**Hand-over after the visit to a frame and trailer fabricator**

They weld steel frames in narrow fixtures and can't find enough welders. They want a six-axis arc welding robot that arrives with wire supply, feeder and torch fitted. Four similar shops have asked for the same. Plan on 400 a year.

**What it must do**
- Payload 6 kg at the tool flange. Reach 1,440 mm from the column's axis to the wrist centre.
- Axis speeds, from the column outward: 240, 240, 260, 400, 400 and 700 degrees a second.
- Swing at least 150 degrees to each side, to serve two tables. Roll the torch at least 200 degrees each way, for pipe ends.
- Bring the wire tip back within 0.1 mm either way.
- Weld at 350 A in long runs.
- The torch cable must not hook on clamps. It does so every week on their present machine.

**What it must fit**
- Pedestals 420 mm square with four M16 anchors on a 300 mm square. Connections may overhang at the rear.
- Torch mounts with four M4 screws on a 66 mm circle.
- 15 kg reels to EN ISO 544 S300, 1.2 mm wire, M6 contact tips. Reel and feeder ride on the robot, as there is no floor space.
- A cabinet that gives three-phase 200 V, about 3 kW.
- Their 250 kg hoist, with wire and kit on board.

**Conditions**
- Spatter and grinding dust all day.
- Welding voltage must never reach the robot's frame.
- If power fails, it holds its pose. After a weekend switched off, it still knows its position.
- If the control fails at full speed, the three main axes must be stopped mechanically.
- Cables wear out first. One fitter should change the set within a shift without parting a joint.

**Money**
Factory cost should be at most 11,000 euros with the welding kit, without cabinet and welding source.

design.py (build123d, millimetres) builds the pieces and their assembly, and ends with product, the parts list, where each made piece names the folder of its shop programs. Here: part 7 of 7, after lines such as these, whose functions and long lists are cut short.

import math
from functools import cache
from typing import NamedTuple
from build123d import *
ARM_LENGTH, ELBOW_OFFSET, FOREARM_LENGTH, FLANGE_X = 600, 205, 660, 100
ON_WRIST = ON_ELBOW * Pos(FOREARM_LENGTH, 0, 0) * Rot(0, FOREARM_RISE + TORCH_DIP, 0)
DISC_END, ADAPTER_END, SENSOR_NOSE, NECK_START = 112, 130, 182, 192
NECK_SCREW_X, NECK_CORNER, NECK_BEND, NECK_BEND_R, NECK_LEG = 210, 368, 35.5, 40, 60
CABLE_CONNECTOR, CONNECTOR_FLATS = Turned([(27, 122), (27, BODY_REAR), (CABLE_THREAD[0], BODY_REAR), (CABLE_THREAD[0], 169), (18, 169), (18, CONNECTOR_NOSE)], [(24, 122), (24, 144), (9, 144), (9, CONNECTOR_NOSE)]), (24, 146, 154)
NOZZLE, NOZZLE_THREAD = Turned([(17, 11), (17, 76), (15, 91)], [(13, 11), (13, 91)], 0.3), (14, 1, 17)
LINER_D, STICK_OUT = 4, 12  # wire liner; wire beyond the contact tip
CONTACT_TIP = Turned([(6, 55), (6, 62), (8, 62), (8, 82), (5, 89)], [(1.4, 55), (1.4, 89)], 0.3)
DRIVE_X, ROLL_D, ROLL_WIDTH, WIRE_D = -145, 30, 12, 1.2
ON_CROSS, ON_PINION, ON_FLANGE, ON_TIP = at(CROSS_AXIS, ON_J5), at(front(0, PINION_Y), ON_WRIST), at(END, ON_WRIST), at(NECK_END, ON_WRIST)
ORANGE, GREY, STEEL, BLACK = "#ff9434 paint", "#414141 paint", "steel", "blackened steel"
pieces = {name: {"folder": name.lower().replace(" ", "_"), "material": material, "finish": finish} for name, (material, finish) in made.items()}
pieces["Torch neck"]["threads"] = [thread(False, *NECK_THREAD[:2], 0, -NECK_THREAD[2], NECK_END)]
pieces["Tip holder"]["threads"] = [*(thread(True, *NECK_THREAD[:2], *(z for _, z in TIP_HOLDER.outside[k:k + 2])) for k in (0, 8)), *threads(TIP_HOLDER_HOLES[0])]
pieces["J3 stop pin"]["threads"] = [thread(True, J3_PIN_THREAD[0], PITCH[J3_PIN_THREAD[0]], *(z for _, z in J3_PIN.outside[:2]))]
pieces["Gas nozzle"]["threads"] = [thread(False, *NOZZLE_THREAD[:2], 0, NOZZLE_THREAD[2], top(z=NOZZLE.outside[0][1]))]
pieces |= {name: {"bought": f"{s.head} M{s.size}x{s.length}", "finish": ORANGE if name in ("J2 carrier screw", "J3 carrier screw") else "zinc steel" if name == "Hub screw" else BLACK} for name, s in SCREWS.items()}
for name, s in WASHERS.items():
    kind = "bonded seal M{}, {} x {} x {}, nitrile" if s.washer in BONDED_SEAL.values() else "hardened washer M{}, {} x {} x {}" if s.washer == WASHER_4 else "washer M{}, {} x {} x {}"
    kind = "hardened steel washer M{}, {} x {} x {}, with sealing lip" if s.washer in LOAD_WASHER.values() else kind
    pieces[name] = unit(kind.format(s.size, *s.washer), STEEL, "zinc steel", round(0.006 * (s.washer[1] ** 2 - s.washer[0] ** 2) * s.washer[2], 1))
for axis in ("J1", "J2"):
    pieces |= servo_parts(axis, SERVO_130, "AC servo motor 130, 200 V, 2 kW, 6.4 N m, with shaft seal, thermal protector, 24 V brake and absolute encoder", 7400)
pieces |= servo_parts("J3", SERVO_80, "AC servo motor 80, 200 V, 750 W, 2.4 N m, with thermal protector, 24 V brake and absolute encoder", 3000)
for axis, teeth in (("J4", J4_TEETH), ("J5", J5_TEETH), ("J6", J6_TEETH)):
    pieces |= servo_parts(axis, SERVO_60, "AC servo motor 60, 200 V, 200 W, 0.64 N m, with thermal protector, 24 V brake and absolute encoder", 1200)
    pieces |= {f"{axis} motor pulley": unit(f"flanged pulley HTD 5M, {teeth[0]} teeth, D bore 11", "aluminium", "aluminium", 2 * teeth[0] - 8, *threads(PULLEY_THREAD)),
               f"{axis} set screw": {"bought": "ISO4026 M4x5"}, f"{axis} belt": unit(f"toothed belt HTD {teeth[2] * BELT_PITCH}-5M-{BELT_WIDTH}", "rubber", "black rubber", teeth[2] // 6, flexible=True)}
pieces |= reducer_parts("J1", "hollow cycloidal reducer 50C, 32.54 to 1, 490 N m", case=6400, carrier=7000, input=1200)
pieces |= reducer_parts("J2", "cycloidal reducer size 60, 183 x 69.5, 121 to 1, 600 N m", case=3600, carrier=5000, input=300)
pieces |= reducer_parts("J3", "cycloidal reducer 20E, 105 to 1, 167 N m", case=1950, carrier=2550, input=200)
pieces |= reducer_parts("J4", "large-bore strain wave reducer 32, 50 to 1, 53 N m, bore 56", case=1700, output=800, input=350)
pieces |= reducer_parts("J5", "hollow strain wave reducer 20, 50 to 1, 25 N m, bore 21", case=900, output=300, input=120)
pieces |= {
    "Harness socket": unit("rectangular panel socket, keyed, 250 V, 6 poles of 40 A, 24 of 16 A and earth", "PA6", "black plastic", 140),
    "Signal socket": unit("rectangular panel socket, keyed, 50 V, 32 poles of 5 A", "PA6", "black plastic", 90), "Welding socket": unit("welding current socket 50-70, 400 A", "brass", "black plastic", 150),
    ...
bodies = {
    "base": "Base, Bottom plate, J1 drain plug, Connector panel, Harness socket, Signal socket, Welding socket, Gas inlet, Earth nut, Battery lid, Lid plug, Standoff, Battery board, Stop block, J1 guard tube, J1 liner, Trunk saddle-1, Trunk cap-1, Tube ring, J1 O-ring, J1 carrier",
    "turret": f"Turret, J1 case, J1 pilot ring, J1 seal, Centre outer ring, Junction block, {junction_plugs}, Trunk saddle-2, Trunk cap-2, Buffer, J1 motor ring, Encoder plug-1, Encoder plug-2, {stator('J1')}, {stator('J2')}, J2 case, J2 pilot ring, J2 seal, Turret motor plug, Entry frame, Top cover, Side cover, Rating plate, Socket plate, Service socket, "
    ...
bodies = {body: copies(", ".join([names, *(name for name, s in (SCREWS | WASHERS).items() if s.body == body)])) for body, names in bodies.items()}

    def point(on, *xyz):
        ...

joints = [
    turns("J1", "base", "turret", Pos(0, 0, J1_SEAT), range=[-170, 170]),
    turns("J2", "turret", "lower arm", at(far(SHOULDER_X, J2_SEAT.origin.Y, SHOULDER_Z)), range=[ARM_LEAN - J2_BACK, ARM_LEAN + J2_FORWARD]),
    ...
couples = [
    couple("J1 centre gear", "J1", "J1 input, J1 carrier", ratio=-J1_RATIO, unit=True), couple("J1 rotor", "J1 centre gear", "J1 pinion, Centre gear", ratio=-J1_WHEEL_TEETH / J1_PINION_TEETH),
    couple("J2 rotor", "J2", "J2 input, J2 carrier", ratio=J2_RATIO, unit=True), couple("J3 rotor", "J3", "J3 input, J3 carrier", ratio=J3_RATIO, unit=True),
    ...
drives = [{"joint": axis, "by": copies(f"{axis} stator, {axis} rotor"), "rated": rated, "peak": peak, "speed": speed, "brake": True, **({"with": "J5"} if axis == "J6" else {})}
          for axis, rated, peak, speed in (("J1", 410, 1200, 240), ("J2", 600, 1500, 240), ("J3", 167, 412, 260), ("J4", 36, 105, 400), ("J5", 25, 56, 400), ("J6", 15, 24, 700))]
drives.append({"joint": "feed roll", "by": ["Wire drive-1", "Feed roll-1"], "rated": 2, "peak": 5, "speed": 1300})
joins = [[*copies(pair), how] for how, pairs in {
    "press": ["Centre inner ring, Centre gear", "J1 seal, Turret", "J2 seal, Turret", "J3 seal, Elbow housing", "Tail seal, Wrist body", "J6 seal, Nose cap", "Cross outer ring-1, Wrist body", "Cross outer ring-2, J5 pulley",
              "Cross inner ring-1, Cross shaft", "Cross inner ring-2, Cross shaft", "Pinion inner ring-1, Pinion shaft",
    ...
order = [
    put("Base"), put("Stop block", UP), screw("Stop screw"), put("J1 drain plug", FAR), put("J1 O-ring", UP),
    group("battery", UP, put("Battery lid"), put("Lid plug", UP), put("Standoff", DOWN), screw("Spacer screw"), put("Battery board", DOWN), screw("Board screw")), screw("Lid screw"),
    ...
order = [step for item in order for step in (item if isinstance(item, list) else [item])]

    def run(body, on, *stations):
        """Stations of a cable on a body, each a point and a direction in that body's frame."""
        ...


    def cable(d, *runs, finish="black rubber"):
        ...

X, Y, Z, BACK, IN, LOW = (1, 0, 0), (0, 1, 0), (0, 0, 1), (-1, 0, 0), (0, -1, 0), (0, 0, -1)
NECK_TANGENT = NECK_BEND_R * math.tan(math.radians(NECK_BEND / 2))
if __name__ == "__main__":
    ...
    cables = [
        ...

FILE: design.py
        cable(LINER_D, run("flange", ON_WRIST, (CABLE_CONNECTOR.inside[1][1], 0, 0), X, (NECK_CORNER - NECK_TANGENT, 0, 0), X),
              run("flange", ON_TIP, (0, 0, NECK_TANGENT - NECK_LEG), Z, (0, 0, CONTACT_TIP.outside[0][1]), Z), finish=STEEL),
        cable(WIRE_D, run("flange", ON_TIP, (0, 0, CONTACT_TIP.outside[0][1]), Z, (0, 0, CONTACT_TIP.outside[-1][1] + STICK_OUT), Z), finish="copper")]

    product = {
        "name": "Six-axis arc welding robot", "yearly": 400, "pieces": pieces, "bodies": bodies, "joins": joins, "joints": joints, "couples": couples, "drives": drives, "cables": cables, "order": order,
        "tools": [{"on": "Tool flange-1", "at": point(ON_FLANGE, 0, 0, FLANGE_X), "payload_kg": 6}], "stands": False, "mounted": ["Base-1"],
        "show": [{"move": {"J1": -50, "J2": 48, "J3": -28, "J4": 35, "J5": 20, "J6": -40, "torch swivel": -5}, "seconds": 1.4},
                 {"move": {"J1": 45, "J2": 52, "J3": -22, "J4": -35, "J5": 12, "J6": 190, "torch swivel": 155, "feed roll": 2880, "spool": 300}, "seconds": 3, "steady": True},
                 {"move": {"J1": 0, "J2": 0, "J3": 0, "J4": 0, "J5": 0, "J6": 0, "torch swivel": 0}, "seconds": 1.6}],
        "spec": {"grams": 182000,  # 150 kg of arm, and an estimated 32 kg of welding kit and wire
                 "volts": 200, "watts": 3000, "mates": [["Base-1", "holes 300"], ["Tool flange-1", "PCD 66"]],
                 "flows": [{"of": "argon", "bar": 0.2, "in": point(ON_WRIST, NECK_START - 10, 0, 0), "out": point(ON_TIP, 5, 0, NOZZLE.outside[-1][1] - 3), "bore": 1.5}]}}
